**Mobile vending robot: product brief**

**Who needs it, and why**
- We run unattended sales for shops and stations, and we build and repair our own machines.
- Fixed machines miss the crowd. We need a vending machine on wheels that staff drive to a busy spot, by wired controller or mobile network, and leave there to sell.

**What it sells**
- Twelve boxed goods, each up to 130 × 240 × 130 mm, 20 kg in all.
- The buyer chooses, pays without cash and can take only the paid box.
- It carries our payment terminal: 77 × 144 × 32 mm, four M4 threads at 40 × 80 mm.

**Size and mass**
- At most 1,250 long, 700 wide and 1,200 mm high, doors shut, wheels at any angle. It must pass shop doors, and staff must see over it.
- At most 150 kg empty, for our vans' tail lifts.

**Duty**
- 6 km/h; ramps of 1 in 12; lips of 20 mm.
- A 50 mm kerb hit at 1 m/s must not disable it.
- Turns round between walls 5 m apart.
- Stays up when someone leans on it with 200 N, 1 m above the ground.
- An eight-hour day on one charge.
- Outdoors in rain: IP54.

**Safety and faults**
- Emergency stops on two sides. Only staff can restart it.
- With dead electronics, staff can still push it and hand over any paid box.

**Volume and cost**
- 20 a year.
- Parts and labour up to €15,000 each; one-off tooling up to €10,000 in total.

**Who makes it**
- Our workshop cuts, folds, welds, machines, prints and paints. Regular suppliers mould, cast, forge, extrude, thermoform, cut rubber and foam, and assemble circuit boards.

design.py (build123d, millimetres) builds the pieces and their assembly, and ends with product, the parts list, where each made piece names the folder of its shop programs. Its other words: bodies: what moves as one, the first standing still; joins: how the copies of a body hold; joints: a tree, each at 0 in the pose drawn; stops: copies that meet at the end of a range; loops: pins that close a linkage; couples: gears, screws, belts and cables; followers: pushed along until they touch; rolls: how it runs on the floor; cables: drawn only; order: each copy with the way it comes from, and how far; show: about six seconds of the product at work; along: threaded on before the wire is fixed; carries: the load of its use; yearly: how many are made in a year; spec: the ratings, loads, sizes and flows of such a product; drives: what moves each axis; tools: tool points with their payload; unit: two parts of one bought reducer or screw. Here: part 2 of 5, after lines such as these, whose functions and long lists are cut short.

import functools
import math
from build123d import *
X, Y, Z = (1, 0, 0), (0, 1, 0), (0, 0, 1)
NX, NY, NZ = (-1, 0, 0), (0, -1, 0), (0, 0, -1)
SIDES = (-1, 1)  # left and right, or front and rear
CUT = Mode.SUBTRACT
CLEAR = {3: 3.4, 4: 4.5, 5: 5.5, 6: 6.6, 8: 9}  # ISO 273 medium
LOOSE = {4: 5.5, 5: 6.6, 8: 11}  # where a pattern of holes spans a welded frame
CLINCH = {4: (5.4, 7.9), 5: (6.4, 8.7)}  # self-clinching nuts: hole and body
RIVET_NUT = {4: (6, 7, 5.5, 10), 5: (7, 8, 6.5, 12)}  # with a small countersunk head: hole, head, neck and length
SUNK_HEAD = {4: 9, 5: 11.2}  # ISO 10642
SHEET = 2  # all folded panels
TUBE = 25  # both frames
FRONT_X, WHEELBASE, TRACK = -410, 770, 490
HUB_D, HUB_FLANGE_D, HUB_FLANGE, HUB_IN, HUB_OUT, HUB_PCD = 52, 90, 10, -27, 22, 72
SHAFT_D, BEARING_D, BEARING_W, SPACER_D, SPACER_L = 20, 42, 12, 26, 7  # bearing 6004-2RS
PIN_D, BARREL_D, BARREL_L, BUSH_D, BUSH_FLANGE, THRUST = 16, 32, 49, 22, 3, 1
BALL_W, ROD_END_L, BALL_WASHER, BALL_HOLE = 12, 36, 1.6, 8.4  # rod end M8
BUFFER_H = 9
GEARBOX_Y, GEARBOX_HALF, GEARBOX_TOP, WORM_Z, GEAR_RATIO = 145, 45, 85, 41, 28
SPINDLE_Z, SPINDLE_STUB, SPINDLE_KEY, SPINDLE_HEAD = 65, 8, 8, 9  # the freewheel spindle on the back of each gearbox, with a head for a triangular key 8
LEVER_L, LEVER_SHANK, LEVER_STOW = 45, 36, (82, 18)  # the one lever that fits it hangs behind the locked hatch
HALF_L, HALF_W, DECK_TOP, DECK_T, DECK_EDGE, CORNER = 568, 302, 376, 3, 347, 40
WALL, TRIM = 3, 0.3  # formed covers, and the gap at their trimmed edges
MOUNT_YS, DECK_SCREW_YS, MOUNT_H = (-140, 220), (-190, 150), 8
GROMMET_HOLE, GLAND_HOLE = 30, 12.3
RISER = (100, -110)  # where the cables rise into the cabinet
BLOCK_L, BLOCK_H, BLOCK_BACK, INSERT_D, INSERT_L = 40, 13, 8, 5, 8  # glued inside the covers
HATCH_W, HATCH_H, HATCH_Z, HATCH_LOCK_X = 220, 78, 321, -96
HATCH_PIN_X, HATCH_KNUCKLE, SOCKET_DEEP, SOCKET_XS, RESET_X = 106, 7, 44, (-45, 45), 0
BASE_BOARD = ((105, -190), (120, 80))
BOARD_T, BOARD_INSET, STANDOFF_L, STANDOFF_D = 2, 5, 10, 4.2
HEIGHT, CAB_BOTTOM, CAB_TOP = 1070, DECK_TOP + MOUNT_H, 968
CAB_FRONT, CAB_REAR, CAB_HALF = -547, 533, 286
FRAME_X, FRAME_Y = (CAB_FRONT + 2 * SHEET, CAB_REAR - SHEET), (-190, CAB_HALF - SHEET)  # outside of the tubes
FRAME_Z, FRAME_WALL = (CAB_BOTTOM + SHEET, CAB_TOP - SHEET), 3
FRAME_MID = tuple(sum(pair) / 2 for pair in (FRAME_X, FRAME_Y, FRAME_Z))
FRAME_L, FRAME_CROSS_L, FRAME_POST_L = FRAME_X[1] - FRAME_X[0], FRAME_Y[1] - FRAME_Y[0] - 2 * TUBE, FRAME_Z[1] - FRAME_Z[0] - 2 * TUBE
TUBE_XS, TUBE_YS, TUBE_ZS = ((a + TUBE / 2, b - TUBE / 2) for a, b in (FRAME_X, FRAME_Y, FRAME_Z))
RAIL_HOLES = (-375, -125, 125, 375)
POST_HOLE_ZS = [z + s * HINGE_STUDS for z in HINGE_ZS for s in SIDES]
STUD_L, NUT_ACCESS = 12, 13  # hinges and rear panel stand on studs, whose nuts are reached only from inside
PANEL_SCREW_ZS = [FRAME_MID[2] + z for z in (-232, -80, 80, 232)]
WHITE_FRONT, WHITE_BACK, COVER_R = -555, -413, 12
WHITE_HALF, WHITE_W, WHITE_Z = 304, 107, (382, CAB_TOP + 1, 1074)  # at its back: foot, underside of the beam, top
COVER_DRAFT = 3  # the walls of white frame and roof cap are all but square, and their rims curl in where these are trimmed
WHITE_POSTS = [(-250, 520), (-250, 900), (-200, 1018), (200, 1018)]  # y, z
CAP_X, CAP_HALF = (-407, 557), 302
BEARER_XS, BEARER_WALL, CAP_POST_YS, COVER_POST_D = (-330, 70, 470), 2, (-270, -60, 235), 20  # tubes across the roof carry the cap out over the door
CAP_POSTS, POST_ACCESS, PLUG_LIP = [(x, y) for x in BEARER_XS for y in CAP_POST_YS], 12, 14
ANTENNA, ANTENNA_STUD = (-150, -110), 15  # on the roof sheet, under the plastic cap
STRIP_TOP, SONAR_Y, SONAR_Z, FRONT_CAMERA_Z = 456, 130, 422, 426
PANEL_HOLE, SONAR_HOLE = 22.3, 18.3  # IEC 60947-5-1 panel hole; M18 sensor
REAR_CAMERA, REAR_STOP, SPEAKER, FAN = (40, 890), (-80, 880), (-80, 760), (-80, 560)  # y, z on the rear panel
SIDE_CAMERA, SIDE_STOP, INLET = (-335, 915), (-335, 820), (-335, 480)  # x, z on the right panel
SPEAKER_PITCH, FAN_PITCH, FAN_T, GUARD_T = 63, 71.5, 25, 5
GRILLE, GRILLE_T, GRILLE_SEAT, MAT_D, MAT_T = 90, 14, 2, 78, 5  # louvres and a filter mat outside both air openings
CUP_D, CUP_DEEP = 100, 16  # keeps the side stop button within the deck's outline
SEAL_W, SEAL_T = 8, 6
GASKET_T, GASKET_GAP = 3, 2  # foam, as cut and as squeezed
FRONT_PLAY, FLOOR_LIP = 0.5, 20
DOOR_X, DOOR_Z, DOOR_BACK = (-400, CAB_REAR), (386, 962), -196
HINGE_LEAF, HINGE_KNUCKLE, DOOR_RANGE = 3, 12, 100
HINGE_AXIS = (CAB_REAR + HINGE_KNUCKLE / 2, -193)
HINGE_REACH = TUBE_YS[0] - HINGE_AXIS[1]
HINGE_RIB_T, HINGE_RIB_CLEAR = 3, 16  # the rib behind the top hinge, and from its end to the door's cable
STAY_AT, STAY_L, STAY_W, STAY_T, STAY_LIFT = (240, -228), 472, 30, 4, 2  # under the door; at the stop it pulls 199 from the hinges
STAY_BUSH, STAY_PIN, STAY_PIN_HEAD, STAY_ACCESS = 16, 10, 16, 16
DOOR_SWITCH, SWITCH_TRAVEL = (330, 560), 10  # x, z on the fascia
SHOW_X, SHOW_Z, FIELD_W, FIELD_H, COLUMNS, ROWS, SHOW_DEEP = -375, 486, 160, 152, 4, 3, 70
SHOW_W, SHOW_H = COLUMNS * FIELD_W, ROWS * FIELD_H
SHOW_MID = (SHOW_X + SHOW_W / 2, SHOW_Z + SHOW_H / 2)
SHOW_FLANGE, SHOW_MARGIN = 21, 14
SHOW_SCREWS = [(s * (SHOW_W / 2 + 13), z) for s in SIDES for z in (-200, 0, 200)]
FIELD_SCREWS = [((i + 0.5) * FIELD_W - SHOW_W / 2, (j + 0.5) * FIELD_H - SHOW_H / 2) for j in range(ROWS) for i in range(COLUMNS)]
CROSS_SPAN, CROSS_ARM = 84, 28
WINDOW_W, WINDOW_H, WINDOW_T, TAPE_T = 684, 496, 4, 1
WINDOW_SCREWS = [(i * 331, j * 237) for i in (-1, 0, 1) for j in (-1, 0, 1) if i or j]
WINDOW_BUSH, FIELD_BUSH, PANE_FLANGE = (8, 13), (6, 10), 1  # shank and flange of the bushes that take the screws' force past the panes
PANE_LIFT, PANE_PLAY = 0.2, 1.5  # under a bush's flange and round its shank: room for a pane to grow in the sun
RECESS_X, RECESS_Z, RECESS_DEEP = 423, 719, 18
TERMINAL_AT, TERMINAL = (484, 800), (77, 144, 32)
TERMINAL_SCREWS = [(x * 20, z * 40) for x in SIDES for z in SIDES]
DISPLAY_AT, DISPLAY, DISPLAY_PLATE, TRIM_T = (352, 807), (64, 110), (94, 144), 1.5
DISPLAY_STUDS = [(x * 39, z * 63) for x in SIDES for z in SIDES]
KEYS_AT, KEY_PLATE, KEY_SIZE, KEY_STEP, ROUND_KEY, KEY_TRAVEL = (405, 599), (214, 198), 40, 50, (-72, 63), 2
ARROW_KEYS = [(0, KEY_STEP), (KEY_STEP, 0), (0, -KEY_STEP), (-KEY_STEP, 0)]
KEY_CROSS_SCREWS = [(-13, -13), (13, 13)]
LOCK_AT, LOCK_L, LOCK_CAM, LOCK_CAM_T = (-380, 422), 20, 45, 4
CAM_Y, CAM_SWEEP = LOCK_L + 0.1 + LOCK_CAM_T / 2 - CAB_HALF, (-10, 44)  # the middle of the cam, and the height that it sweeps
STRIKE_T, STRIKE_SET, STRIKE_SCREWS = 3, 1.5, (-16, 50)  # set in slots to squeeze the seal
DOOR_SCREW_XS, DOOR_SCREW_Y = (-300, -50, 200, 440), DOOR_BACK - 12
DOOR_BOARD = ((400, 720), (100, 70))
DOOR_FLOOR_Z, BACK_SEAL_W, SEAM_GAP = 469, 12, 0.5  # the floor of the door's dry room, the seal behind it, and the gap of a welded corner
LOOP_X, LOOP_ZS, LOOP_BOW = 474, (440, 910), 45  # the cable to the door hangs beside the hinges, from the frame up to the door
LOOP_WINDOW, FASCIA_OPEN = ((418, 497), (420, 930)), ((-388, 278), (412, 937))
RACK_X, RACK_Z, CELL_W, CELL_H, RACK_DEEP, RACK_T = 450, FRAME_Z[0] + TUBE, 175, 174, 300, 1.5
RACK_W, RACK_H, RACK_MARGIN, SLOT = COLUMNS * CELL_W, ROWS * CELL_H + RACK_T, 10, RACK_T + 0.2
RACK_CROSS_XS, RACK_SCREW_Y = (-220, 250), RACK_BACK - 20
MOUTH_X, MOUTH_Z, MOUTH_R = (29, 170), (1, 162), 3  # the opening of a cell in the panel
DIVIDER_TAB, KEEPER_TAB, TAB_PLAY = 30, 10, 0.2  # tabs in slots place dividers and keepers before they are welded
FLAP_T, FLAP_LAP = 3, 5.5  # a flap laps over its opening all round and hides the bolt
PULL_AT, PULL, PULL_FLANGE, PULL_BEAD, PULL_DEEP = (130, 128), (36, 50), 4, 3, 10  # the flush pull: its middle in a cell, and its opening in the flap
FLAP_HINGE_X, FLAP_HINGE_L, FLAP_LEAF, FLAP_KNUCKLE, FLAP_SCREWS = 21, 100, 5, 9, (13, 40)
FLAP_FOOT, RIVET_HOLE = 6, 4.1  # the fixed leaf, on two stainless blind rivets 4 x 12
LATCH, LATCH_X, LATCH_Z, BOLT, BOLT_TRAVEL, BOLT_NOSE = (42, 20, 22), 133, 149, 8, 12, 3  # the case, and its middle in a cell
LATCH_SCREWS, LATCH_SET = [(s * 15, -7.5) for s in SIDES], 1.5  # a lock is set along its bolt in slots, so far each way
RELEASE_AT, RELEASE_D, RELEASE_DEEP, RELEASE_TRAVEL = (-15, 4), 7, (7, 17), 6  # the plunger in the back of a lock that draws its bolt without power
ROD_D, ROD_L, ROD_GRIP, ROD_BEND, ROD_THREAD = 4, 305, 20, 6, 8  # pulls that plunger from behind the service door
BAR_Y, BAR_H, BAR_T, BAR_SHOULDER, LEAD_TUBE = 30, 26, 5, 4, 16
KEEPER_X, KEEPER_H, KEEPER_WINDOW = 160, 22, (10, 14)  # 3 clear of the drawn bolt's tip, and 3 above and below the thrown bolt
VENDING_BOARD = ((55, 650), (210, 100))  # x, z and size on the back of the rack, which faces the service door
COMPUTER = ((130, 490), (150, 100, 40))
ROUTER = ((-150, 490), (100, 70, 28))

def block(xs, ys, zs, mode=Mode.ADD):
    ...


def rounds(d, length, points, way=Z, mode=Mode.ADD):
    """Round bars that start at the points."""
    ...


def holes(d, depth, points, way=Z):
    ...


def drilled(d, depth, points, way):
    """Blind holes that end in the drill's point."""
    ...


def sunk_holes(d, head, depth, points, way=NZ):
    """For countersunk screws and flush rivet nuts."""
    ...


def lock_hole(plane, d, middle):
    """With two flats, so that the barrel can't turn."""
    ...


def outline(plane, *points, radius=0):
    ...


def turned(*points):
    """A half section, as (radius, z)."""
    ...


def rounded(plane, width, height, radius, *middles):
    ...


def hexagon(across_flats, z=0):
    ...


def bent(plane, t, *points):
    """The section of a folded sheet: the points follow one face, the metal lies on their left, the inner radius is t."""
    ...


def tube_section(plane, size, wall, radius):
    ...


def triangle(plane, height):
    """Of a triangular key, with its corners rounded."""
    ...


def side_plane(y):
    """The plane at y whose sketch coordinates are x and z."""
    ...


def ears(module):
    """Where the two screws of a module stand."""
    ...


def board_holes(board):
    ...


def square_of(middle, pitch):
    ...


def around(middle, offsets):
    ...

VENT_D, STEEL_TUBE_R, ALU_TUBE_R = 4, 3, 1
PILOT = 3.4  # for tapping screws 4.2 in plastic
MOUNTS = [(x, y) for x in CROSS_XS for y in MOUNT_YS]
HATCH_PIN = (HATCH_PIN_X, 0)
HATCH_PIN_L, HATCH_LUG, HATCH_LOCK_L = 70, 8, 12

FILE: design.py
def make_socket_box():
    half_w, half_h, back = HATCH_W / 2, HATCH_H / 2, WALL + SOCKET_DEEP
    with BuildPart() as box:
        extrude(rounded(side_plane(WALL), HATCH_W + 30, HATCH_H + 14, 5), 18, dir=Y)  # glued rim
        extrude(rounded(side_plane(WALL), HATCH_W + 8, HATCH_H + 8, 5), SOCKET_DEEP, dir=Y)
        block((3 - half_w, half_w + 1), (WALL, back - WALL), (-half_h - 1, half_h + 1), CUT)  # the hatch shuts on the ledge at the front
        block((-half_w - 10, 0), (HATCH_LOCK_L - 0.2, HATCH_LOCK_L + 4), (-9, 24), CUT)  # the lock's cam turns into this slot
        for s in SIDES:
            low = min(s * HATCH_PIN_L / 2, s * (HATCH_PIN_L / 2 - HATCH_LUG))
            rounds(HATCH_KNUCKLE, HATCH_LUG, [(*HATCH_PIN, low)])
            block((HATCH_PIN_X - 3, HATCH_PIN_X + 3), (0, WALL), (low, low + HATCH_LUG))
            block((HATCH_PIN_X - 3, half_w + 2), (WALL, 14), (low, low + HATCH_LUG))
        holes(3.1, HATCH_PIN_L, [(*HATCH_PIN, -HATCH_PIN_L / 2)])  # the edges of the skirt's opening shut the pin in
        holes(PANEL_HOLE + 0.2, WALL, [(x, back, 0) for x in (*SOCKET_XS, RESET_X)], NY)
        extrude(triangle(Plane((LEVER_STOW[0], SOCKET_DEEP, LEVER_STOW[1]), x_dir=Z, z_dir=NY), SPINDLE_KEY - 0.3), SPINDLE_HEAD)  # the freewheel lever's peg; the shut hatch keeps it on
    return box.part


# ---------------------------------------------------------------- Cabinet frame
RAIL_NUT_HOLES = [(x, -TUBE / 2, 0) for x in RAIL_HOLES]
SIDE_NUT_HOLES = [(0, -TUBE / 2, z - FRAME_MID[2]) for z in PANEL_SCREW_ZS]


def make_cabinet_rail():
    with BuildPart() as rail:
        extrude(tube_section(Plane.YZ, TUBE, FRAME_WALL, ALU_TUBE_R), FRAME_L / 2, both=True)
        sunk_holes(*RIVET_NUT[4][:2], FRAME_WALL, RAIL_NUT_HOLES, Y)
    return rail.part


def make_front_post():
    with BuildPart() as post:
        extrude(tube_section(Plane.XY, TUBE, FRAME_WALL, ALU_TUBE_R), FRAME_POST_L / 2, both=True)
        sunk_holes(*RIVET_NUT[4][:2], FRAME_WALL, SIDE_NUT_HOLES, Y)
    return post.part


def make_rear_post():
    """The right one is the left one upside down."""
    with BuildPart() as post:
        add(make_front_post())
        holes(CLEAR[4], FRAME_WALL, [(TUBE / 2, 0, z - FRAME_MID[2]) for z in POST_HOLE_ZS], NX)
        holes(NUT_ACCESS, FRAME_WALL, [(-TUBE / 2, 0, z - FRAME_MID[2]) for z in POST_HOLE_ZS], X)  # nut and socket go in here
    return post.part


POCKET_Y = FRAME_Y[0] + TUBE


def make_loop_pocket():
    """Backs the room of the door's cable, between the rails and the hinge post; its lip turns inward and leaves the way to the hinges' nuts free."""
    front, low = LOOP_WINDOW[0][0] - 6, FRAME_Z[0] + TUBE
    with BuildPart() as pocket:
        extrude(bent(Plane.XY.offset(low), SHEET, (FRAME_X[1] - TUBE, POCKET_Y), (front, POCKET_Y), (front, POCKET_Y + 12)), FRAME_POST_L, dir=Z)
        holes(GLAND_HOLE, SHEET, [(LOOP_X, POCKET_Y, LOOP_ZS[0])], NY)
    return pocket.part


def make_roof_cross():
    """Three lie under the roof, and a fourth behind the seam of the front."""
    with BuildPart() as cross:
        extrude(tube_section(Plane.XZ, TUBE, FRAME_WALL, ALU_TUBE_R), FRAME_CROSS_L / 2, both=True)
        holes(VENT_D, FRAME_WALL, [(0, 0, -TUBE / 2)])
    return cross.part


MOUNT_ACCESS, MOUNT_WASHER = 18, 1.6


def make_mount_cross():
    with BuildPart() as cross:
        extrude(tube_section(Plane.XZ, TUBE, FRAME_WALL, ALU_TUBE_R), FRAME_CROSS_L / 2, both=True)
        holes(LOOSE[8], FRAME_WALL, [(0, y - FRAME_MID[1], -TUBE / 2) for y in MOUNT_YS])
        holes(MOUNT_ACCESS, FRAME_WALL, [(0, y - FRAME_MID[1], TUBE / 2) for y in MOUNT_YS], NZ)  # the screw's head and washer go in here
    return cross.part


RACK_NUT_HOLES = [(0, RACK_SCREW_Y - FRAME_MID[1], TUBE / 2)]


def make_rack_cross():
    with BuildPart() as cross:
        extrude(tube_section(Plane.XZ, TUBE, FRAME_WALL, ALU_TUBE_R), FRAME_CROSS_L / 2, both=True)
        sunk_holes(*RIVET_NUT[5][:2], FRAME_WALL, RACK_NUT_HOLES)
    return cross.part


def make_cabinet_floor():
    """Its ends are folded up between the rails; the reliefs beside the folds drain it."""
    (x0, x1), relief, half = FRAME_X, 3 * SHEET, FRAME_CROSS_L / 2 - SHEET
    with BuildPart() as floor:
        extrude(rounded(Plane.XY, FRAME_L, FRAME_Y[1] - FRAME_Y[0], 2, FRAME_MID[:2]), SHEET)
        for xs in ((x0, x0 + relief), (x1 - relief, x1)):
            block(xs, (FRAME_Y[0] + TUBE, FRAME_Y[1] - TUBE), (0, SHEET), CUT)
        extrude(bent(side_plane(FRAME_MID[1]), SHEET, (x0, FLOOR_LIP), (x0, 0), (x1, 0), (x1, FLOOR_LIP)), half, both=True)
        holes(LOOSE[8], SHEET, [(*p, 0) for p in MOUNTS])
        holes(GROMMET_HOLE, SHEET, [(*RISER, 0)])
    return floor.part


def make_roof_sheet():
    """The cabinet's tight roof, under the yellow cap; its upstand closes the back of the white beam."""
    with BuildPart() as roof:
        extrude(bent(Plane.XZ, SHEET, (WHITE_BACK, HEIGHT - 15), (WHITE_BACK, FRAME_Z[1]), (CAB_REAR, FRAME_Z[1])), CAB_HALF, both=True)
        holes(CLEAR[4], SHEET, [(WHITE_BACK, y, z) for y, z in WHITE_POSTS[2:]], X)
        holes(POST_ACCESS, SHEET, [(*p, FRAME_Z[1]) for p in CAP_POSTS])
        holes(GLAND_HOLE, SHEET, [(*ANTENNA, FRAME_Z[1])])
    return roof.part


def make_roof_bearer():
    """The heads of the cap's screws lie inside it, so that nothing hangs over the door; it drains at its ends, outside the cabinet."""
    with BuildPart() as bearer:
        extrude(tube_section(Plane.XZ, TUBE, BEARER_WALL, ALU_TUBE_R), CAB_HALF - SHEET, both=True)
        holes(PLUG_LIP + 1, BEARER_WALL, [(0, y, -TUBE / 2) for y in CAP_POST_YS])
        holes(CLEAR[4], BEARER_WALL, [(0, y, TUBE / 2) for y in CAP_POST_YS], NZ)
    return bearer.part


def make_front_roof():
    """Closes the frame under the white beam."""
    with BuildPart() as roof:
        extrude(rounded(Plane.XY, WHITE_BACK - FRAME_X[0], FRAME_Y[1] - FRAME_Y[0] - 1, 2, ((WHITE_BACK + FRAME_X[0]) / 2, FRAME_MID[1])), SHEET)
    return roof.part


SEAM_Z, SEAM_LAP = STRIP_TOP + 0.5, 12


def make_seam_backing():
    """A tee in each side of the frame, behind the seams where front panel, sensor strip and side meet."""
    low, high, post = FRAME_Z[0] + TUBE, FRAME_Z[1] - TUBE, FRAME_X[0] + TUBE
    with BuildPart() as backing:
        block((WHITE_BACK - SEAM_LAP, WHITE_BACK + SEAM_LAP), (0, SHEET), (low, high))
        block((post, WHITE_BACK), (0, SHEET), (SEAM_Z - SEAM_LAP, SEAM_Z + SEAM_LAP))
    return backing.part


def make_front_seal():
    """A frame of foam on the front of the cabinet frame, with a rung behind the seam; the sketch's x and y are the robot's y and z."""
    inside, low, high = FRAME_CROSS_L + 10, CAB_BOTTOM + FLOOR_LIP - 4, FRAME_Z[1] - TUBE + 5
    with BuildPart() as seal:
        extrude(rounded(Plane.XY, inside + 20, high - low + 20, 8, (FRAME_MID[1], (low + high) / 2)), GASKET_T)
        for z0, z1 in ((low, SEAM_Z - 10), (SEAM_Z + 10, high)):
            extrude(rounded(Plane.XY, inside, z1 - z0, 3, (FRAME_MID[1], (z0 + z1) / 2)), GASKET_T, mode=CUT)
    return seal.part


# ---------------------------------------------------------------- Cabinet panels
SIDE_SCREWS = [(FRAME_MID[0] + x, z) for z in TUBE_ZS for x in RAIL_HOLES] + [(TUBE_XS[1], z) for z in PANEL_SCREW_ZS]
FRONT_SIDES = [y + s * (SHEET + FRONT_PLAY) for y, s in zip(FRAME_Y, SIDES)]


def front_section(z):
    """Across the front and back along both sides of the frame."""
    (left, right), back = FRONT_SIDES, WHITE_BACK - 1
    return bent(Plane.XY.offset(z), SHEET, (back, right), (CAB_FRONT, right), (CAB_FRONT, left), (back, left))


def make_front_panel():
    with BuildPart() as panel:
        extrude(front_section(STRIP_TOP + 1), CAB_TOP - STRIP_TOP - 1, dir=Z)
        block((CAB_FRONT, CAB_FRONT + SHEET), (FRAME_Y[0] + 4, FRAME_Y[1] - 4), (CAB_TOP, CAB_TOP + 7))  # reaches up to the white beam
        holes(LOOSE[4], 2 * CAB_HALF, [(TUBE_XS[0], FRONT_SIDES[1], z) for z in PANEL_SCREW_ZS[1:]], NY)
    return panel.part


def make_sensor_strip():
    with BuildPart() as strip:
        extrude(front_section(CAB_BOTTOM), STRIP_TOP - CAB_BOTTOM, dir=Z)
        holes(PANEL_HOLE, SHEET, [(CAB_FRONT, 0, FRONT_CAMERA_Z)], X)
        holes(SONAR_HOLE, SHEET, [(CAB_FRONT, s * SONAR_Y, SONAR_Z) for s in SIDES], X)
        holes(LOOSE[4], 2 * CAB_HALF, [(TUBE_XS[0], FRONT_SIDES[1], PANEL_SCREW_ZS[0])], NY)
    return strip.part


def vent_slots(plane, middle, d):
    """Five slots that fill a circle."""
    with BuildSketch(plane) as slots:
        for row in (-26, -13, 0, 13, 26):
            with Locations((middle[0], middle[1] + row)):
                SlotOverall(round(2 * math.sqrt((d / 2) ** 2 - row**2) - 4), 6)
    return slots.sketch


def make_right_panel():
    plane = side_plane(FRAME_Y[1])
    with BuildPart() as panel:
        extrude(outline(plane, (WHITE_BACK, CAB_BOTTOM), (FRAME_X[1], CAB_BOTTOM), (FRAME_X[1], FRAME_Z[1]), (WHITE_BACK, FRAME_Z[1]), radius=1.5), SHEET, dir=Y)
        holes(LOOSE[4], SHEET, [(x, FRAME_Y[1], z) for x, z in SIDE_SCREWS], Y)
        mouths = [(RACK_X - x - MOUTH_MID[0], RACK_Z + z + MOUTH_MID[1]) for x, z in CELLS]
        extrude(rounded(plane, *MOUTH, MOUTH_R, *mouths), SHEET, dir=Y, mode=CUT)
        rivets = [(RACK_X - x - FLAP_HINGE_X + FLAP_SCREWS[0], RACK_Z + z + MOUTH_MID[1] + s * FLAP_SCREWS[1]) for x, z in CELLS for s in SIDES]
        holes(RIVET_HOLE, SHEET, [(x, FRAME_Y[1], z) for x, z in rivets], Y)
        with BuildSketch(plane):
            with Locations(*[(RACK_X - k * CELL_W, RACK_Z + z) for k in range(COLUMNS + 1) for z in TAB_ZS]):
                Rectangle(SHEET, DIVIDER_TAB + TAB_PLAY)  # for the dividers' tabs, welded shut
        extrude(amount=SHEET, dir=Y, mode=CUT)
        holes(CLEAR[4], SHEET, [(x, FRAME_Y[1], z) for x, z in square_of(INLET, FAN_PITCH)], Y)
        for d, (x, z) in ((PANEL_HOLE, SIDE_CAMERA), (CUP_D + 1, SIDE_STOP)):
            holes(d, SHEET, [(x, FRAME_Y[1], z)], Y)
        extrude(vent_slots(plane, INLET, MAT_D), SHEET, dir=Y, mode=CUT)
    return panel.part


def make_stop_cup():
    """The origin is on the panel's face."""
    rim, bore, floor = CUP_D / 2, PANEL_HOLE / 2 + 0.1, -CUP_DEEP
    with BuildPart() as cup:
        revolve(turned((bore, floor), (rim - 13, floor), (rim - WALL, SHEET), (rim + 7, SHEET), (rim + 8, 1), (rim + 8, 0), (rim, 0), (rim, -SHEET), (rim - 11, floor - WALL), (bore, floor - WALL)), Axis.Z)
    return cup.part


def make_rear_panel():
    plane, left = Plane.YZ.offset(FRAME_X[1]), FRAME_Y[0] - SHEET
    screws = square_of(SPEAKER, SPEAKER_PITCH) + square_of(FAN, FAN_PITCH)
    with BuildPart() as panel:
        extrude(outline(plane, (left, CAB_BOTTOM), (CAB_HALF, CAB_BOTTOM), (CAB_HALF, FRAME_Z[1]), (left, FRAME_Z[1]), radius=1.5), SHEET, dir=X)
        holes(LOOSE[4], SHEET, [(FRAME_X[1], TUBE_YS[0], z) for z in POST_HOLE_ZS], X)  # the hinges clamp this edge
        holes(4, SHEET, [(FRAME_X[1], TUBE_YS[1], z) for z in POST_HOLE_ZS], X)  # flush studs
        holes(CLEAR[4], SHEET, [(FRAME_X[1], y, z) for y, z in screws], X)
        holes(PANEL_HOLE, SHEET, [(FRAME_X[1], y, z) for y, z in (REAR_CAMERA, REAR_STOP)], X)
        extrude(vent_slots(plane, SPEAKER, 70), SHEET, dir=X, mode=CUT)
        extrude(vent_slots(plane, FAN, MAT_D), SHEET, dir=X, mode=CUT)
    return panel.part


FASCIA_Y = FRAME_Y[0] - SHEET


def make_fascia():
    """Faces the door. Its flange is the door's jamb and closes the back of the white post."""
    with BuildPart() as fascia:
        extrude(bent(Plane.XY.offset(CAB_BOTTOM), SHEET, (FRAME_X[1], FRAME_Y[0]), (WHITE_BACK, FRAME_Y[0]), (WHITE_BACK, -CAB_HALF - 4)), FRAME_Z[1] - CAB_BOTTOM, dir=Z)
        for (x0, x1), (z0, z1) in (FASCIA_OPEN, LOOP_WINDOW):
            extrude(outline(side_plane(FASCIA_Y), (x0, z0), (x1, z0), (x1, z1), (x0, z1), radius=2), SHEET, dir=Y, mode=CUT)
        holes(GLAND_HOLE, SHEET, [(DOOR_SWITCH[0], FASCIA_Y, DOOR_SWITCH[1])], Y)
        holes(LOOSE[4], SHEET, [(x, FASCIA_Y, z) for x, z in SIDE_SCREWS], Y)
        holes(CLEAR[4], SHEET, [(WHITE_BACK, y, z) for y, z in WHITE_POSTS[:2]], X)
        with BuildSketch(Plane.YZ.offset(WHITE_BACK)):
            with Locations((CAM_Y, LOCK_AT[1] + sum(CAM_SWEEP) / 2)):
                RectangleRounded(LOCK_CAM_T + 4 + 2 * STRIKE_SET, CAM_SWEEP[1] - CAM_SWEEP[0], 1)
            with Locations(*[(CAM_Y, LOCK_AT[1] + z) for z in STRIKE_SCREWS]):
                SlotCenterToCenter(2 * STRIKE_SET, CLEAR[3])
        extrude(amount=SHEET, mode=CUT)
    return fascia.part


def make_strike():
    """Behind the jamb. The lock's cam comes down its ramp and draws the door onto the seal; the origin is the middle of the locked cam."""
    face, back, (low, high) = -LOCK_CAM_T / 2 - 0.1, LOCK_CAM_T / 2 + 2, CAM_SWEEP
    with BuildPart() as strike:
        extrude(rounded(Plane.XY, 26, STRIKE_SCREWS[1] - STRIKE_SCREWS[0] + 12, 4, (0, sum(STRIKE_SCREWS) / 2)), STRIKE_T)
        extrude(outline(Plane.XY, (face, low), (back, low), (back, high), (face - 2, high), (face - 2, 28), (face, 12), radius=1), STRIKE_T, mode=CUT)
        holes(3, STRIKE_T, [(0, z, 0) for z in STRIKE_SCREWS])  # tapped
    return strike.part


def make_door_seal():
    """Soft foam, squeezed from 6 to 4 at about 5 kPa: the lock holds 60 N."""
    x0, x1, z0, z1 = FASCIA_OPEN[0][0], TUBE_XS[1] - 18, FASCIA_OPEN[1][0], FASCIA_OPEN[1][1]
    middle = ((x0 + x1) / 2, (z0 + z1) / 2)
    with BuildPart() as seal:
        extrude(rounded(Plane.XY, x1 - x0 + 2 * SEAL_W, z1 - z0 + 2 * SEAL_W, SEAL_W, middle), SEAL_T)
        extrude(rounded(Plane.XY, x1 - x0, z1 - z0, 2, middle), SEAL_T, mode=CUT)
    return seal.part


def white_body(wall=0, over=0):
    """The L at the front: a beam across the top and a post on the door's side. With wall, the room inside it."""
    grow = over * math.tan(math.radians(COVER_DRAFT)) - wall
    left, right, low, high = -WHITE_HALF - grow, WHITE_HALF + grow, WHITE_Z[0] - grow, WHITE_Z[2] + grow
    crook = (WHITE_W - WHITE_HALF + grow, WHITE_Z[1] - grow)
    with BuildPart() as body:
        with BuildSketch(Plane.YZ.offset(WHITE_BACK - TRIM + over)) as back:
            Polygon((left, low), (crook[0], low), crook, (right, crook[1]), (right, high), (left, high), align=None)
            fillet(back.vertices().sort_by_distance(crook)[1:], COVER_R + 4 + grow)
            fillet(back.vertices().sort_by_distance(crook)[0], 3 - grow)
        extrude(amount=WHITE_FRONT + wall - WHITE_BACK + TRIM - over, taper=COVER_DRAFT)
        fillet(body.faces().sort_by(Axis.X)[0].edges(), COVER_R - 3 - wall)
    return body.part


def make_white_frame():
    with BuildPart() as frame:
        add(white_body())
        add(white_body(WALL, 2), mode=CUT)
    return frame.part


def cap_body(wall=0, over=0):
    grow = over * math.tan(math.radians(COVER_DRAFT)) - wall
    with BuildPart() as body:
        rim = rounded(Plane.XY.offset(CAB_TOP + TRIM - over), CAP_X[1] - CAP_X[0] + 2 * grow, 2 * (CAP_HALF + grow), COVER_R + 4 + grow, (sum(CAP_X) / 2, 0))
        extrude(rim, HEIGHT - wall - CAB_TOP - TRIM + over, taper=COVER_DRAFT)
        fillet(body.faces().sort_by(Axis.Z)[-1].edges(), COVER_R - 3 - wall)
    return body.part


def make_roof_cap():
    with BuildPart() as cap:
        add(cap_body())
        add(cap_body(WALL, 2), mode=CUT)
    return cap.part


WHITE_POST_L, CAP_POST_L, POST_PILOT = WHITE_BACK - WHITE_FRONT - WALL, HEIGHT - WALL - CAB_TOP - TUBE, 16


def make_cover_post(length):
    with BuildPart() as post:
        rounds(COVER_POST_D, length, [(0, 0, 0)])
        drilled(PILOT, POST_PILOT, [(0, 0, 0)], Z)
    return post.part


def make_frame_post():
    return make_cover_post(WHITE_POST_L)


def make_cap_post():
    return make_cover_post(CAP_POST_L)


# ---------------------------------------------------------------- Door
FACE_Y, SKIN_Y = -CAB_HALF, SHEET - CAB_HALF
RECESS_Y, PANEL_Y = FACE_Y + RECESS_DEEP, FACE_Y + SHOW_DEEP
KEY_PLACES = around(KEYS_AT, [*ARROW_KEYS, ROUND_KEY])
LIP_SCREWS = [(x, DOOR_SCREW_Y, z) for z in (DOOR_Z[0], DOOR_Z[1] - SHEET) for x in DOOR_SCREW_XS]


def stay_pin_x(angle):
    """Where the stay's pin stands along the door's slot when the door is so far open."""
    hinge = Vector(HINGE_AXIS)
    pivot = hinge + (Vector(STAY_AT) - hinge).rotate(Axis.Z, -angle)
    return pivot.X - math.sqrt(STAY_L**2 - (pivot.Y - STAY_AT[1]) ** 2)


STAY_SHANK, STAY_HEAD = STAY_LIFT + STAY_T + 0.2, 1.5
STAY_NECK, STAY_COLLAR, STAY_FLATS, STAY_PIN_H = 3, 22, 17, 12
STAY_NECK_Z = DOOR_Z[0] + SHEET + 0.3 - STAY_NECK - (DECK_TOP + STAY_LIFT + STAY_T)  # above the stay


def make_stay():
    """Turns on the deck, at the origin; the pin in its far end runs in the door's underside and stops the door."""
    with BuildPart() as stay:
        with BuildSketch():
            with Locations((-STAY_L / 2, 0)):
                SlotCenterToCenter(STAY_L, STAY_W)
        extrude(amount=STAY_T)
        holes(STAY_BUSH + 0.3, STAY_T, [(0, 0, 0)])
        sunk_holes(CLEAR[5], SUNK_HEAD[5], STAY_T, [(-STAY_L, 0, 0)], Z)
    return stay.part


def stay_bush_section():
    r, top = STAY_BUSH / 2, STAY_SHANK + STAY_HEAD
    return turned((0, 0), (r - 0.3, 0), (r, 0.3), (r, STAY_SHANK), (r + 4, STAY_SHANK), (r + 4, top - 0.5), (r + 3.5, top), (0, top))


def make_stay_bush():
    """Screwed down on the deck; the stay turns under its head."""
    top = STAY_SHANK + STAY_HEAD
    with BuildPart() as bush:
        revolve(stay_bush_section(), Axis.Z)
        sunk_holes(CLEAR[5], SUNK_HEAD[5], top, [(0, 0, top)])
    return bush.part


def stay_pin_section():
    collar, head = STAY_COLLAR / 2, STAY_PIN_HEAD / 2
    return turned((2.5, 0), (collar, 0), (collar, STAY_NECK_Z), (head, STAY_NECK_Z), (head, STAY_PIN_H - 0.5), (head - 0.5, STAY_PIN_H), (2.5, STAY_PIN_H))


def make_stay_pin():
    """Stands on the stay with a wide collar, which a spanner holds; its neck runs in the door's slot."""
    with BuildPart() as pin:
        revolve(stay_pin_section(), Axis.Z)  # tapped through
        with BuildSketch(Plane.XY.offset(STAY_NECK_Z)):
            Circle(STAY_COLLAR / 2)
            Circle(STAY_PIN / 2, mode=CUT)
        extrude(amount=STAY_NECK, mode=CUT)
        for s in SIDES:
            block((s * STAY_FLATS / 2, s * STAY_COLLAR), (-STAY_COLLAR, STAY_COLLAR), (0, STAY_NECK_Z), CUT)
    return pin.part


def make_door():
    """Its corners are welded shut over the bends' reliefs and dressed; the beads aren't drawn"""
    (x0, x1), (z0, z1), bend = DOOR_X, DOOR_Z, 2 * SHEET
    with BuildPart() as door:
        extrude(bent(Plane.XY.offset(z0 + bend), SHEET, (x0, DOOR_BACK), (x0, FACE_Y), (x1, FACE_Y), (x1, DOOR_BACK)), z1 - z0 - 2 * bend, dir=Z)
        extrude(bent(Plane.YZ.offset(x0 + bend + 2), SHEET, (DOOR_BACK, z1), (FACE_Y, z1), (FACE_Y, z0), (DOOR_BACK, z0)), x1 - x0 - 2 * bend - 4, dir=X)
        for xs in ((x0, x0 + SHEET), (x1 - SHEET, x1)):
            block(xs, (FACE_Y + bend + 2, DOOR_BACK), DOOR_Z)  # the end flanges close the corners
        for zs in ((z0, z0 + SHEET), (z1 - SHEET, z1)):
            block((x0 + SHEET + SEAM_GAP, x1 - SHEET - SEAM_GAP), (FACE_Y + bend + 2, DOOR_BACK), zs)
        block((RECESS_X - SHEET, x1), (FACE_Y, RECESS_Y + SHEET), (RECESS_Z - SHEET, z1), CUT)
        extrude(rounded(side_plane(FACE_Y), SHOW_W, SHOW_H, 1, SHOW_MID), SHEET, dir=Y, mode=CUT)
        extrude(rounded(side_plane(FACE_Y), DISPLAY[0] + 1, DISPLAY[1] + 1, 2, DISPLAY_AT), SHEET, dir=Y, mode=CUT)
        for d, places in ((CLINCH[4][0], around(SHOW_MID, WINDOW_SCREWS)), (CLEAR[3], around(DISPLAY_AT, DISPLAY_STUDS) + around(KEYS_AT, KEY_CROSS_SCREWS)), (PANEL_HOLE, KEY_PLACES)):
            holes(d, SHEET, [(x, FACE_Y, z) for x, z in places], Y)
        extrude(lock_hole(side_plane(FACE_Y), 19, LOCK_AT), SHEET, dir=Y, mode=CUT)
        extrude(rounded(Plane.YZ.offset(x0), LOCK_CAM_T + 4, CAM_SWEEP[1] - CAM_SWEEP[0], 1, (CAM_Y, LOCK_AT[1] + sum(CAM_SWEEP) / 2)), SHEET, dir=X, mode=CUT)  # for the lock's cam
        holes(CLEAR[4], SHEET, [(x1, HINGE_AXIS[1] - HINGE_REACH, z) for z in POST_HOLE_ZS], NX)
        holes(CLEAR[4], SHEET, LIP_SCREWS)
        ends = stay_pin_x(0) - STAY_PIN_HEAD, stay_pin_x(DOOR_RANGE) + STAY_PIN / 2
        with BuildSketch(Plane.XY.offset(z0)):
            with Locations((sum(ends) / 2, STAY_AT[1])):
                SlotOverall(ends[1] - ends[0], STAY_PIN + 0.5)  # guides the stay and drains the room under the door's floor
            with Locations((ends[0], STAY_AT[1])):
                Circle(STAY_PIN_HEAD / 2 + 0.5)  # lets the head of the pin in, beyond its travel
        extrude(amount=SHEET, mode=CUT)
    return door.part


def make_door_floor():
    """Welded in all round above the slots of stay and cam, it closes the room of showcase and electronics; its rear edge bears on the back's seal."""
    deep = DOOR_BACK - SHEET - 2 * SEAL_T / 3 - SKIN_Y
    with BuildPart() as floor:
        extrude(rounded(Plane.XY, DOOR_X[1] - DOOR_X[0] - 2 * SHEET - SEAM_GAP, deep, SHEET, (sum(DOOR_X) / 2, SKIN_Y + deep / 2)), SHEET)
    return floor.part


def make_hinge_rib():
    """Welded to the door's end flange and the back of the recess, it takes the pull of the top hinge; the door's floor backs the bottom hinge."""
    with BuildPart() as rib:
        block((RECESS_X - SHEET, DOOR_X[1] - SHEET), (RECESS_Y + SHEET, DOOR_BACK - SHEET - SEAL_T - SEAM_GAP), (-HINGE_RIB_T / 2, HINGE_RIB_T / 2))
        fillet(rib.edges().filter_by(Axis.Z).group_by(Axis.X)[0], HINGE_RIB_T)
    return rib.part


def make_back_seal():
    """A U of foam on the door's back: it meets the door's floor, and reaches 1.5 into both end flanges."""
    (x0, x1), low, high = (DOOR_X[0] + 0.5, DOOR_X[1] - 0.5), DOOR_FLOOR_Z + (SHEET - BACK_SEAL_W) / 2, DOOR_Z[1] - 2 * SHEET
    inner = x0 + SEAL_T, x1 - SEAL_T
    with BuildPart() as seal:
        extrude(outline(Plane.XY, (x0, high), (x0, low), (x1, low), (x1, high), (inner[1], high), (inner[1], low + BACK_SEAL_W), (inner[0], low + BACK_SEAL_W), (inner[0], high), radius=1), SEAL_T)
    return seal.part


def make_terminal_recess():
    back, bend = RECESS_Y + SHEET, 2 * SHEET
    wall, sill = RECESS_X - SHEET, RECESS_Z - SHEET
    with BuildPart() as recess:
        extrude(bent(Plane.XY.offset(sill + bend), SHEET, (DOOR_X[1], back), (wall, back), (wall, FACE_Y)), DOOR_Z[1] - sill - bend, dir=Z)
        extrude(bent(Plane.YZ.offset(wall + bend + 2), SHEET, (FACE_Y, sill), (back, sill), (back, sill + 10)), DOOR_X[1] - wall - bend - 2, dir=X)
        block((wall, wall + bend + 2), (FACE_Y, back - bend - 2), (sill, RECESS_Z))  # sill and wall close their corner, which is welded
        block((wall, RECESS_X), (FACE_Y, back - bend - 2), (RECESS_Z + SEAM_GAP, sill + bend))
        holes(CLEAR[4], SHEET, [(x, RECESS_Y, z) for x, z in around(TERMINAL_AT, TERMINAL_SCREWS)], Y)
        holes(16, SHEET, [(TERMINAL_AT[0], RECESS_Y, TERMINAL_AT[1])], Y)
    return recess.part


SHOW_WALL = SHOW_DEEP - SHEET
SHOW_NUT_HOLES = [(u - SHOW_W / 2, v) for u, v in SHOW_SCREWS if u > 0]


def make_showcase_side():
    """The origin is on the edge of the opening, behind the door's skin."""
    with BuildPart() as side:
        extrude(bent(Plane.XY, SHEET, (SHOW_FLANGE, SHOW_WALL), (0, SHOW_WALL), (0, 0)), SHOW_H / 2 + SHOW_MARGIN, both=True)
        holes(CLINCH[4][0], SHEET, [(u, SHOW_WALL, v) for u, v in SHOW_NUT_HOLES], NY)
    return side.part


def make_showcase_sill():
    with BuildPart() as sill:
        block((-SHOW_W / 2, SHOW_W / 2), (0, SHOW_WALL), (0, SHEET))
    return sill.part


def make_inner_panel():
    """A cross stands at each corner of the twelve fields; those at the edges are halved by the walls."""
    with BuildPart() as panel:
        extrude(rounded(Plane.XY, SHOW_W + 2 * SHOW_FLANGE, SHOW_H + 2 * SHOW_MARGIN, 2), SHEET)
        with BuildSketch():
            with GridLocations(FIELD_W, FIELD_H, COLUMNS + 1, ROWS + 1):
                Rectangle(CROSS_SPAN, CROSS_ARM)
                Rectangle(CROSS_ARM, CROSS_SPAN)
            Rectangle(SHOW_W, SHOW_H, mode=Mode.INTERSECT)
        extrude(amount=SHEET, mode=CUT)
        holes(CLEAR[3], SHEET, [(*p, 0) for p in FIELD_SCREWS])
        holes(CLEAR[4], SHEET, [(*p, 0) for p in SHOW_SCREWS])
    return panel.part

def make_diffuser():
    """Day-and-night acrylic: a cross is dark until the strip on the door's back shines through it."""
    with BuildPart() as diffuser:
        extrude(rounded(Plane.XY, SHOW_W + 10, SHOW_H + 16, 3), SHEET)
        holes(FIELD_BUSH[0] + PANE_PLAY, SHEET, [(*p, 0) for p in FIELD_SCREWS])
    return diffuser.part


WINDOW_HOLE, WINDOW_R = WINDOW_BUSH[0] + PANE_PLAY, 3
WINDOW_BUSH_L, FIELD_BUSH_L = TAPE_T + WINDOW_T + PANE_LIFT + PANE_FLANGE, SHEET + PANE_LIFT + PANE_FLANGE


def make_pane_bush(bore, shank, flange, length):
    """Its foot is clamped on the sheet; its flange keeps the pane and doesn't squeeze it."""
    neck = length - PANE_FLANGE
    with BuildPart() as bush:
        revolve(turned((bore / 2, 0), (shank / 2 - 0.2, 0), (shank / 2, 0.2), (shank / 2, neck), (flange / 2, neck), (flange / 2, length), (bore / 2, length)), Axis.Z)
    return bush.part


def make_window_bush():
    return make_pane_bush(CLEAR[4], *WINDOW_BUSH, WINDOW_BUSH_L)


def make_field_bush():
    return make_pane_bush(CLEAR[3], *FIELD_BUSH, FIELD_BUSH_L)


def make_window():
    with BuildPart() as window:
        extrude(rounded(Plane.XY, WINDOW_W, WINDOW_H, WINDOW_R), WINDOW_T)
        holes(WINDOW_HOLE, WINDOW_T, [(*p, 0) for p in WINDOW_SCREWS])
    return window.part


def make_window_tape():
    """Sticks on both sides and seals the pane."""
    with BuildPart() as tape:
        extrude(rounded(Plane.XY, WINDOW_W - 2, WINDOW_H - 2, WINDOW_R), TAPE_T)
        extrude(rounded(Plane.XY, SHOW_W + 2, SHOW_H + 2, 2), TAPE_T, mode=CUT)
        holes(WINDOW_HOLE, TAPE_T, [(*p, 0) for p in WINDOW_SCREWS])
    return tape.part


def make_display_plate():
    with BuildPart() as plate:
        extrude(rounded(Plane.XY, *DISPLAY_PLATE, 2), TRIM_T)
        extrude(rounded(Plane.XY, DISPLAY[0] + 1, DISPLAY[1] + 1, 2), TRIM_T, mode=CUT)
        holes(3, TRIM_T, [(*p, 0) for p in DISPLAY_STUDS])  # flush studs
    return plate.part


def make_display_gasket():
    with BuildPart() as gasket:
        extrude(rounded(Plane.XY, DISPLAY[0] + 14, DISPLAY[1] + 14, 12), GASKET_T)
        extrude(rounded(Plane.XY, DISPLAY[0] + 1, DISPLAY[1] + 1, 2), GASKET_T, mode=CUT)
    return gasket.part


def make_key_plate():
    with BuildPart() as plate:
        extrude(rounded(Plane.XY, *KEY_PLATE, 2), TRIM_T)
        holes(PANEL_HOLE, TRIM_T, [(*p, 0) for p in (*ARROW_KEYS, ROUND_KEY)])
        holes(CLEAR[3], TRIM_T, [(*p, 0) for p in KEY_CROSS_SCREWS])
    return plate.part


def make_key_cross():
    """Joins the four arrow keys into one cross."""
    span = 2 * KEY_STEP - KEY_SIZE - 2
    with BuildPart() as cross:
        with BuildSketch():
            RectangleRounded(span, KEY_SIZE, 2)
            RectangleRounded(KEY_SIZE, span, 2)
        extrude(amount=10)
        chamfer(cross.edges().group_by(Axis.Z)[-1], 1)
        with BuildSketch(Plane.XY.offset(10)):
            Rectangle(span - 6, 12)
            Rectangle(12, span - 6)
        extrude(amount=-10, mode=CUT)
        holes(2.3, 8, [(*p, 0) for p in KEY_CROSS_SCREWS])
    return cross.part


def make_door_back():
    z0, z1, lip = DOOR_Z[0] + SHEET, DOOR_Z[1] - SHEET, DOOR_BACK - 20
    with BuildPart() as back:
        extrude(bent(Plane.YZ.offset(DOOR_X[0] + 3), SHEET, (lip, z0), (DOOR_BACK, z0), (DOOR_BACK, z1), (lip, z1)), DOOR_X[1] - DOOR_X[0] - 6, dir=X)
        holes(CLINCH[4][0], SHEET, [(x, DOOR_SCREW_Y, z) for x in DOOR_SCREW_XS for z in (z0, z1 - SHEET)])
        holes(GLAND_HOLE, SHEET, [(LOOP_X, DOOR_BACK, LOOP_ZS[1])], NY)
        holes(STANDOFF_D, SHEET, [(x, DOOR_BACK, z) for x, z in board_holes(DOOR_BOARD)], NY)
    return back.part


# ---------------------------------------------------------------- Rack. The origin is the front of the first divider, on the floor.
CELLS = [(i * CELL_W, j * CELL_H) for j in range(ROWS) for i in range(COLUMNS)]
MOUTH, MOUTH_MID = [b - a for a, b in (MOUTH_X, MOUTH_Z)], [sum(pair) / 2 for pair in (MOUTH_X, MOUTH_Z)]
LATCH_Y = BAR_Y - LATCH[1] / 2
TAB_ZS = [k * CELL_H + MOUTH_MID[1] for k in range(ROWS)]


def make_shelf():
    with BuildPart() as shelf:
        extrude(rounded(Plane.XY, RACK_W + 2 * RACK_MARGIN, RACK_DEEP, 2, (RACK_W / 2, RACK_DEEP / 2)), RACK_T)
        for k in range(COLUMNS + 1):
            block((k * CELL_W - SLOT / 2, k * CELL_W + SLOT / 2), (RACK_DEEP / 2, RACK_DEEP), (0, RACK_T), CUT)
    return shelf.part


def make_rack_floor():
    """Two lugs reach out behind the rack's back and are screwed to the cabinet frame."""
    screws = [(RACK_X - x, FRAME_Y[1] - RACK_SCREW_Y) for x in RACK_CROSS_XS]
    with BuildPart() as floor:
        add(make_shelf())
        extrude(rounded(Plane.XY, TUBE, 60, 5, *[(x, y - 15) for x, y in screws]), RACK_T)
        with BuildSketch():
            with Locations(*screws):
                SlotCenterToCenter(5, LOOSE[5], rotation=90)
        extrude(amount=RACK_T, mode=CUT)
    return floor.part


def make_divider():
    across = (-RACK_T / 2, RACK_T / 2)
    with BuildPart() as divider:
        block(across, (0, RACK_DEEP), (0, RACK_H))
        for z in TAB_ZS:
            block(across, (-SHEET, 0), (z - DIVIDER_TAB / 2, z + DIVIDER_TAB / 2))
        for k in range(ROWS + 1):
            block(across, (0, RACK_DEEP / 2), (k * CELL_H + (RACK_T - SLOT) / 2, k * CELL_H + (RACK_T + SLOT) / 2), CUT)
        for k in range(ROWS):
            block(across, (BAR_Y, BAR_Y + BAR_T + 0.2), (k * CELL_H + LATCH_Z - BAR_H / 2 - 0.1, k * CELL_H + LATCH_Z + BAR_H / 2 + 0.1), CUT)
    return divider.part


def make_latch_bar():
    """Slides through the dividers until its head meets the first."""
    with BuildPart() as bar:
        block((-RACK_MARGIN, RACK_W + RACK_MARGIN), (0, BAR_T), (-BAR_H / 2, BAR_H / 2))
        block((-RACK_MARGIN, -RACK_T / 2), (0, BAR_T), (-BAR_H / 2 - BAR_SHOULDER, BAR_H / 2 + BAR_SHOULDER))
        holes(ROD_D + 2 * LATCH_SET, BAR_T, [(k * CELL_W + LATCH_X + RELEASE_AT[0], 0, RELEASE_AT[1]) for k in range(COLUMNS)], Y)
        holes(3, BAR_T, [(k * CELL_W + LATCH_X + x, 0, z) for k in range(COLUMNS) for x, z in LATCH_SCREWS], Y)  # tapped
        holes(LEAD_TUBE + 0.2, BAR_T, [(k * CELL_W + LATCH_X, 0, 0) for k in range(COLUMNS)], Y)
    return bar.part


RACK_BACK_SCREWS = ears(COMPUTER) + ears(ROUTER)


def make_rack_back():
    with BuildPart() as back:
        extrude(rounded(side_plane(0), RACK_W + 2 * RACK_MARGIN, RACK_H - RACK_T, 2, (RACK_W / 2, (RACK_H + RACK_T) / 2)), SHEET, dir=Y)
        holes(LEAD_TUBE + 0.2, SHEET, [(x + LATCH_X, 0, z + LATCH_Z) for x, z in CELLS], Y)
        holes(ROD_D + 1, SHEET, [(x + LATCH_X + RELEASE_AT[0], 0, z + LATCH_Z + RELEASE_AT[1]) for x, z in CELLS], Y)
        holes(STANDOFF_D, SHEET, [(RACK_X - x, 0, z - RACK_Z) for x, z in board_holes(VENDING_BOARD)], Y)
        holes(CLINCH[4][0], SHEET, [(RACK_X - x, 0, z - RACK_Z) for x, z in RACK_BACK_SCREWS], Y)
    return back.part


LEAD_TUBE_L = RACK_DEEP - BAR_Y + 5


def make_lead_tube():
    """Carries a latch's lead through its cell, out of the buyer's reach."""
    with BuildPart() as tube:
        rounds(LEAD_TUBE, LEAD_TUBE_L, [(0, 0, 0)])
        holes(LEAD_TUBE - 2, LEAD_TUBE_L, [(0, 0, 0)])
    return tube.part


def make_release_rod():
    """Screwed into a lock's release with threadlocker. Its grip stands behind the rack's back, where only the open service door shows it."""
    with BuildPart() as rod:
        with BuildLine(Plane.XZ) as path:
            FilletPolyline((0, 0), (0, ROD_L), (ROD_GRIP, ROD_L), radius=ROD_BEND)
        with BuildSketch():
            Circle(ROD_D / 2)
        sweep(path=path.line)
        chamfer(rod.faces().filter_by(GeomType.PLANE).edges(), 0.5)
    return rod.part


def make_flap_seal():
    """One ladder of foam for the three openings of a column."""
    with BuildPart() as seal:
        extrude(rounded(Plane.XY, MOUTH[0] + 2 * FLAP_LAP, (ROWS - 1) * CELL_H + MOUTH[1] + 2 * FLAP_LAP, FLAP_LAP, (MOUTH_MID[0], MOUTH_MID[1] + (ROWS - 1) * CELL_H / 2)), GASKET_T)
        extrude(rounded(Plane.XY, *MOUTH, MOUTH_R, *[(MOUTH_MID[0], MOUTH_MID[1] + k * CELL_H) for k in range(ROWS)]), GASKET_T, mode=CUT)
    return seal.part


FLAP_X = [MOUTH_MID[0] + s * (MOUTH[0] / 2 + FLAP_LAP) - FLAP_HINGE_X for s in SIDES]


def on_flap(x, z):
    """A place in a cell, as seen from the middle of its flap's pin."""
    return x - FLAP_HINGE_X, z - MOUTH_MID[1]


def make_flap():
    """The origin is the middle of its hinge's pin."""
    (heel, edge), plane = FLAP_X, side_plane(FLAP_LEAF)
    with BuildPart() as flap:
        extrude(rounded(plane, edge - heel, MOUTH[1] + 2 * FLAP_LAP, 4, ((heel + edge) / 2, 0)), FLAP_T, dir=Y)
        extrude(rounded(plane, *PULL, 8, on_flap(*PULL_AT)), FLAP_T, dir=Y, mode=CUT)
        with BuildSketch(plane):
            with Locations(on_flap(KEEPER_X, LATCH_Z)):
                Rectangle(FLAP_T + TAB_PLAY, KEEPER_TAB + TAB_PLAY)  # for the keeper's tab, welded shut
        extrude(amount=FLAP_T, dir=Y, mode=CUT)
        holes(CLEAR[4], FLAP_T, [(FLAP_SCREWS[0], FLAP_LEAF, s * FLAP_SCREWS[1]) for s in SIDES], Y)
    return flap.part


def make_keeper():
    """Tabbed into the back of a flap and welded; the origin is on the axis of the bolt, which bears on the window's far side."""
    foot, tip, across = -LATCH_Y - SHEET - GASKET_GAP, LATCH[1] / 2 - 1, (-FLAP_T / 2, FLAP_T / 2)
    with BuildPart() as keeper:
        block(across, (foot, tip), (-KEEPER_H / 2, KEEPER_H / 2))
        block(across, (foot - FLAP_T, foot), (-KEEPER_TAB / 2, KEEPER_TAB / 2))
        extrude(rounded(Plane.YZ, *KEEPER_WINDOW, 0.5, ((BOLT - KEEPER_WINDOW[0]) / 2 + 0.2, 0)), FLAP_T, both=True, mode=CUT)
    return keeper.part


# ---------------------------------------------------------------- Boards
def make_board(board):
    size = board[1]
    with BuildPart() as bare:
        extrude(rounded(Plane.XY, *size, 3), BOARD_T)
        holes(3.2, BOARD_T, [(*p, 0) for p in board_holes(((0, 0), size))])
    return bare.part


def make_base_board():
    return make_board(BASE_BOARD)


def make_vending_board():
    return make_board(VENDING_BOARD)


def make_door_board():
    return make_board(DOOR_BOARD)


# ---------------------------------------------------------------- Standard parts
ORIGIN = [(0, 0, 0)]


@functools.cache
def make_cap_screw(d, length):  # ISO 4762
    head, key = {3: (5.5, 2.5), 4: (7, 3), 5: (8.5, 4), 6: (10, 5), 8: (13, 6)}[d]
    with BuildPart() as screw:
        revolve(turned((0, -length), (0.4 * d, -length), (d / 2, 0.1 * d - length), (d / 2, 0), (head / 2, 0), (head / 2, 0.9 * d), (head / 2 - 0.1 * d, d), (0, d)), Axis.Z)
        extrude(hexagon(key, d), -0.55 * d, mode=CUT)
    return screw.part


@functools.cache
def make_button_screw(d, length):  # ISO 7380
    head, high, key = {3: (5.7, 1.65, 2), 4: (7.6, 2.2, 2.5), 5: (9.5, 2.75, 3)}[d]
    with BuildPart() as screw:
        with BuildSketch(Plane.XZ):
            with BuildLine():
                Polyline((0.4 * d, high), (0, high), (0, -length), (0.39 * d, -length), (d / 2, 0.12 * d - length), (d / 2, 0), (head / 2, 0), (head / 2, 0.15 * high))
                RadiusArc((0.4 * d, high), (head / 2, 0.15 * high), 1.1 * d)
            make_face()
        revolve(axis=Axis.Z)
        extrude(hexagon(key, high), -0.6 * high, mode=CUT)
    return screw.part


@functools.cache
def make_sunk_screw(d, length):  # ISO 10642
    head, key = SUNK_HEAD[d] / 2, {4: 2.5, 5: 3}[d]
    with BuildPart() as screw:
        revolve(turned((0, -length), (0.4 * d, -length), (d / 2, 0.1 * d - length), (d / 2, d / 2 - head), (head, 0), (0, 0)), Axis.Z)
        extrude(hexagon(key), -0.4 * d, mode=CUT)
    return screw.part


@functools.cache
def make_tapping_screw(d, length):  # ISO 7049
    head, high = {2.9: (5.5, 2.4), 4.2: (8, 3.5)}[d]
    with BuildPart() as screw:
        revolve(turned((0, -length), (0.1 * d, -length), (d / 2, 0.8 * d - length), (d / 2, 0), (head / 2, 0), (head / 2, 0.58 * high), (0.32 * head, high), (0, high)), Axis.Z)
        with Locations((0, 0, high)):
            Box(0.55 * head, 0.12 * head, high, mode=CUT)
            Box(0.12 * head, 0.55 * head, high, mode=CUT)
    return screw.part


def make_hex_bolt():  # ISO 4017 M6 x 16
    with BuildPart() as bolt:
        revolve(turned((0, -16), (2.4, -16), (3, -15.4), (3, 0), (0, 0)), Axis.Z)
        extrude(hexagon(10), 4)
    return bolt.part


@functools.cache
def make_nut(d, across_flats, high, collar=0):  # ISO 4032, ISO 4035; with a collar, ISO 7040
    with BuildPart() as nut:
        extrude(hexagon(across_flats), high)
        if collar:
            revolve(turned((0, high), (0.47 * across_flats, high), (0.4 * across_flats, high + collar), (0, high + collar)), Axis.Z)
        holes(d, high + collar, ORIGIN)
    return nut.part


def make_lock_nut(d):
    return make_nut(d, *{3: (5.5, 2.4, 1.6), 4: (7, 3.2, 1.8), 6: (10, 5.2, 1.8), 8: (13, 6.8, 2.4), 12: (18, 10.8, 3.6), 16: (24, 14.8, 4.8)}[d])


@functools.cache
def make_ring(bore, outside, high):
    """Washers, standoffs, pins' sleeves and the rings of bearings."""
    with BuildPart() as ring:
        rounds(outside, high, ORIGIN)
        holes(bore, high, ORIGIN)
    return ring.part


def make_pin(d, length):
    with BuildPart() as pin:
        rounds(d, length, ORIGIN)
        chamfer(pin.edges().group_by(Axis.Z)[-1], 0.1 * d)
    return pin.part


def make_clinch_nut(d):
    shank, body = (size / 2 for size in CLINCH[d])
    with BuildPart() as nut:
        revolve(turned((d / 2, -0.9), (shank, -0.9), (shank, 0), (body, 0), (body, 2), (d / 2, 2)), Axis.Z)
    return nut.part


def make_rivet_nut(d):
    hole, head, neck, length = RIVET_NUT[d]
    body, bore = hole / 2, d / 2 + 0.3
    with BuildPart() as nut:  # without the collar that setting folds up behind the wall
        revolve(turned((bore, 0), (head / 2, 0), (body, body - head / 2), (body, 0.3 - length), (body - 0.3, -length), (d / 2, -length), (d / 2, -neck), (bore, -neck)), Axis.Z)
    return nut.part


def make_blind_rivet():  # ISO 15983 4 x 12, as set
    back = -FLAP_FOOT - SHEET
    with BuildPart() as rivet:
        revolve(turned((0, back - 4), (2.1, back - 4), (2.9, back - 1.6), (2.6, back), (2, back), (2, 0), (4, 0), (4, 0.6), (2.6, 1.4), (1.2, 1.7), (1.2, 0.5), (0, 0.5)), Axis.Z)
    return rivet.part


def make_insert():
    with BuildPart() as insert:
        rounds(INSERT_D, INSERT_L, ORIGIN, NZ)
        holes(4, INSERT_L, ORIGIN, NZ)
    return insert.part


def make_gland():  # M12 x 1.5
    with BuildPart() as gland:
        revolve(turned((3, -8), (6, -8), (6, 5.5), (8.4, 5.5), (8.4, 16), (6, 22), (3, 22)), Axis.Z)
        extrude(hexagon(15), 3.5)
        holes(6, 4, ORIGIN)
    return gland.part


def make_bush():
    seat = (BUSH_D + 0.05) / 2  # s7, for a bore reamed H7
    with BuildPart() as bush:
        revolve(turned((PIN_D / 2, -13), (seat - 0.4, -13), (seat, -12.6), (seat, 0), (14, 0), (14, BUSH_FLANGE), (PIN_D / 2 + 0.4, BUSH_FLANGE), (PIN_D / 2, BUSH_FLANGE - 0.4)), Axis.Z)
    return bush.part


def make_bearing_inner_ring():
    with BuildPart() as ring:
        rounds(27, BEARING_W, ORIGIN)
        rounds(36, BEARING_W - 6, [(0, 0, 3)])
        holes(SHAFT_D, BEARING_W, ORIGIN)
    return ring.part


def make_bearing_outer_ring():  # with a lip seal at each side
    with BuildPart() as ring:
        rounds(BEARING_D, BEARING_W, ORIGIN)
        holes(36.05, BEARING_W - 5.9, [(0, 0, 2.95)])
        holes(27.1, BEARING_W, ORIGIN)
        holes(36, 0.5, [(0, 0, 0), (0, 0, BEARING_W - 0.5)])
    return ring.part


def make_key(width, length):  # DIN 6885 A
    with BuildPart() as key:
        with BuildSketch():
            SlotOverall(length, width)
        extrude(amount=width)
    return key.part


def make_grommet(ways):
    """Its membrane closes round each cable."""
    r = GROMMET_HOLE / 2
    with BuildPart() as grommet:
        revolve(turned((0, -SHEET), (r - 3, -SHEET), (r - 3, -2 * SHEET), (r, -2 * SHEET), (r + 1, -SHEET), (r, -SHEET), (r, 0), (r + 3.6, 0), (r + 1.8, SHEET), (r - 3, SHEET), (r - 3, 0), (0, 0)), Axis.Z)
        for across, up, size in ways:
            holes(size + 0.4, SHEET, [(across, up, 0)], NZ)
    return grommet.part


def make_roof_plug():
    """A blind grommet, pushed in from below."""
    neck, lip = POST_ACCESS / 2, PLUG_LIP / 2
    with BuildPart() as plug:
        revolve(turned((0, -2), (lip, -2), (lip + 2, 0), (neck, 0), (neck, SHEET), (lip, SHEET), (neck - 0.5, SHEET + 3), (neck - 3, SHEET + 3), (neck - 3, 0), (0, 0)), Axis.Z)
    return plug.part


def make_buffer():
    with BuildPart() as buffer:
        revolve(turned((0, -12), (2.5, -12), (2.5, 0), (9, 0), (9, 2), (5, BUFFER_H), (0, BUFFER_H)), Axis.Z)
    return buffer.part


def make_rod_end():
    """The ball's bore runs along z and the shank along x."""
    with BuildPart() as eye:
        Cylinder(11, 9)
        rounds(12.5, ROD_END_L - 9.5, [(ROD_END_L, 0, 0)], NX)
        with BuildSketch(Plane.YZ.offset(ROD_END_L)):
            RegularPolygon(7, 6, major_radius=False)
        extrude(amount=-5)
        holes(8, 16, [(ROD_END_L, 0, 0)], NX)
        Sphere(7.97, mode=CUT)
    return eye.part


def make_rod_end_ball():
    with BuildPart() as ball:
        Sphere(7.94)
        Box(20, 20, BALL_W, mode=Mode.INTERSECT)
        Cylinder(4, BALL_W, mode=CUT)
    return ball.part


# ---------------------------------------------------------------- Rear gearmotor. The origin is the middle of the output shaft in the case.
OUT_SHOULDER, OUT_TIP = TRACK / 2 - GEARBOX_Y + HUB_IN, TRACK / 2 - GEARBOX_Y + HUB_OUT - 1
KEY_Z, KEY_FLOOR = (OUT_SHOULDER + OUT_TIP) / 2 - 4, SHAFT_D / 2 - 3.5
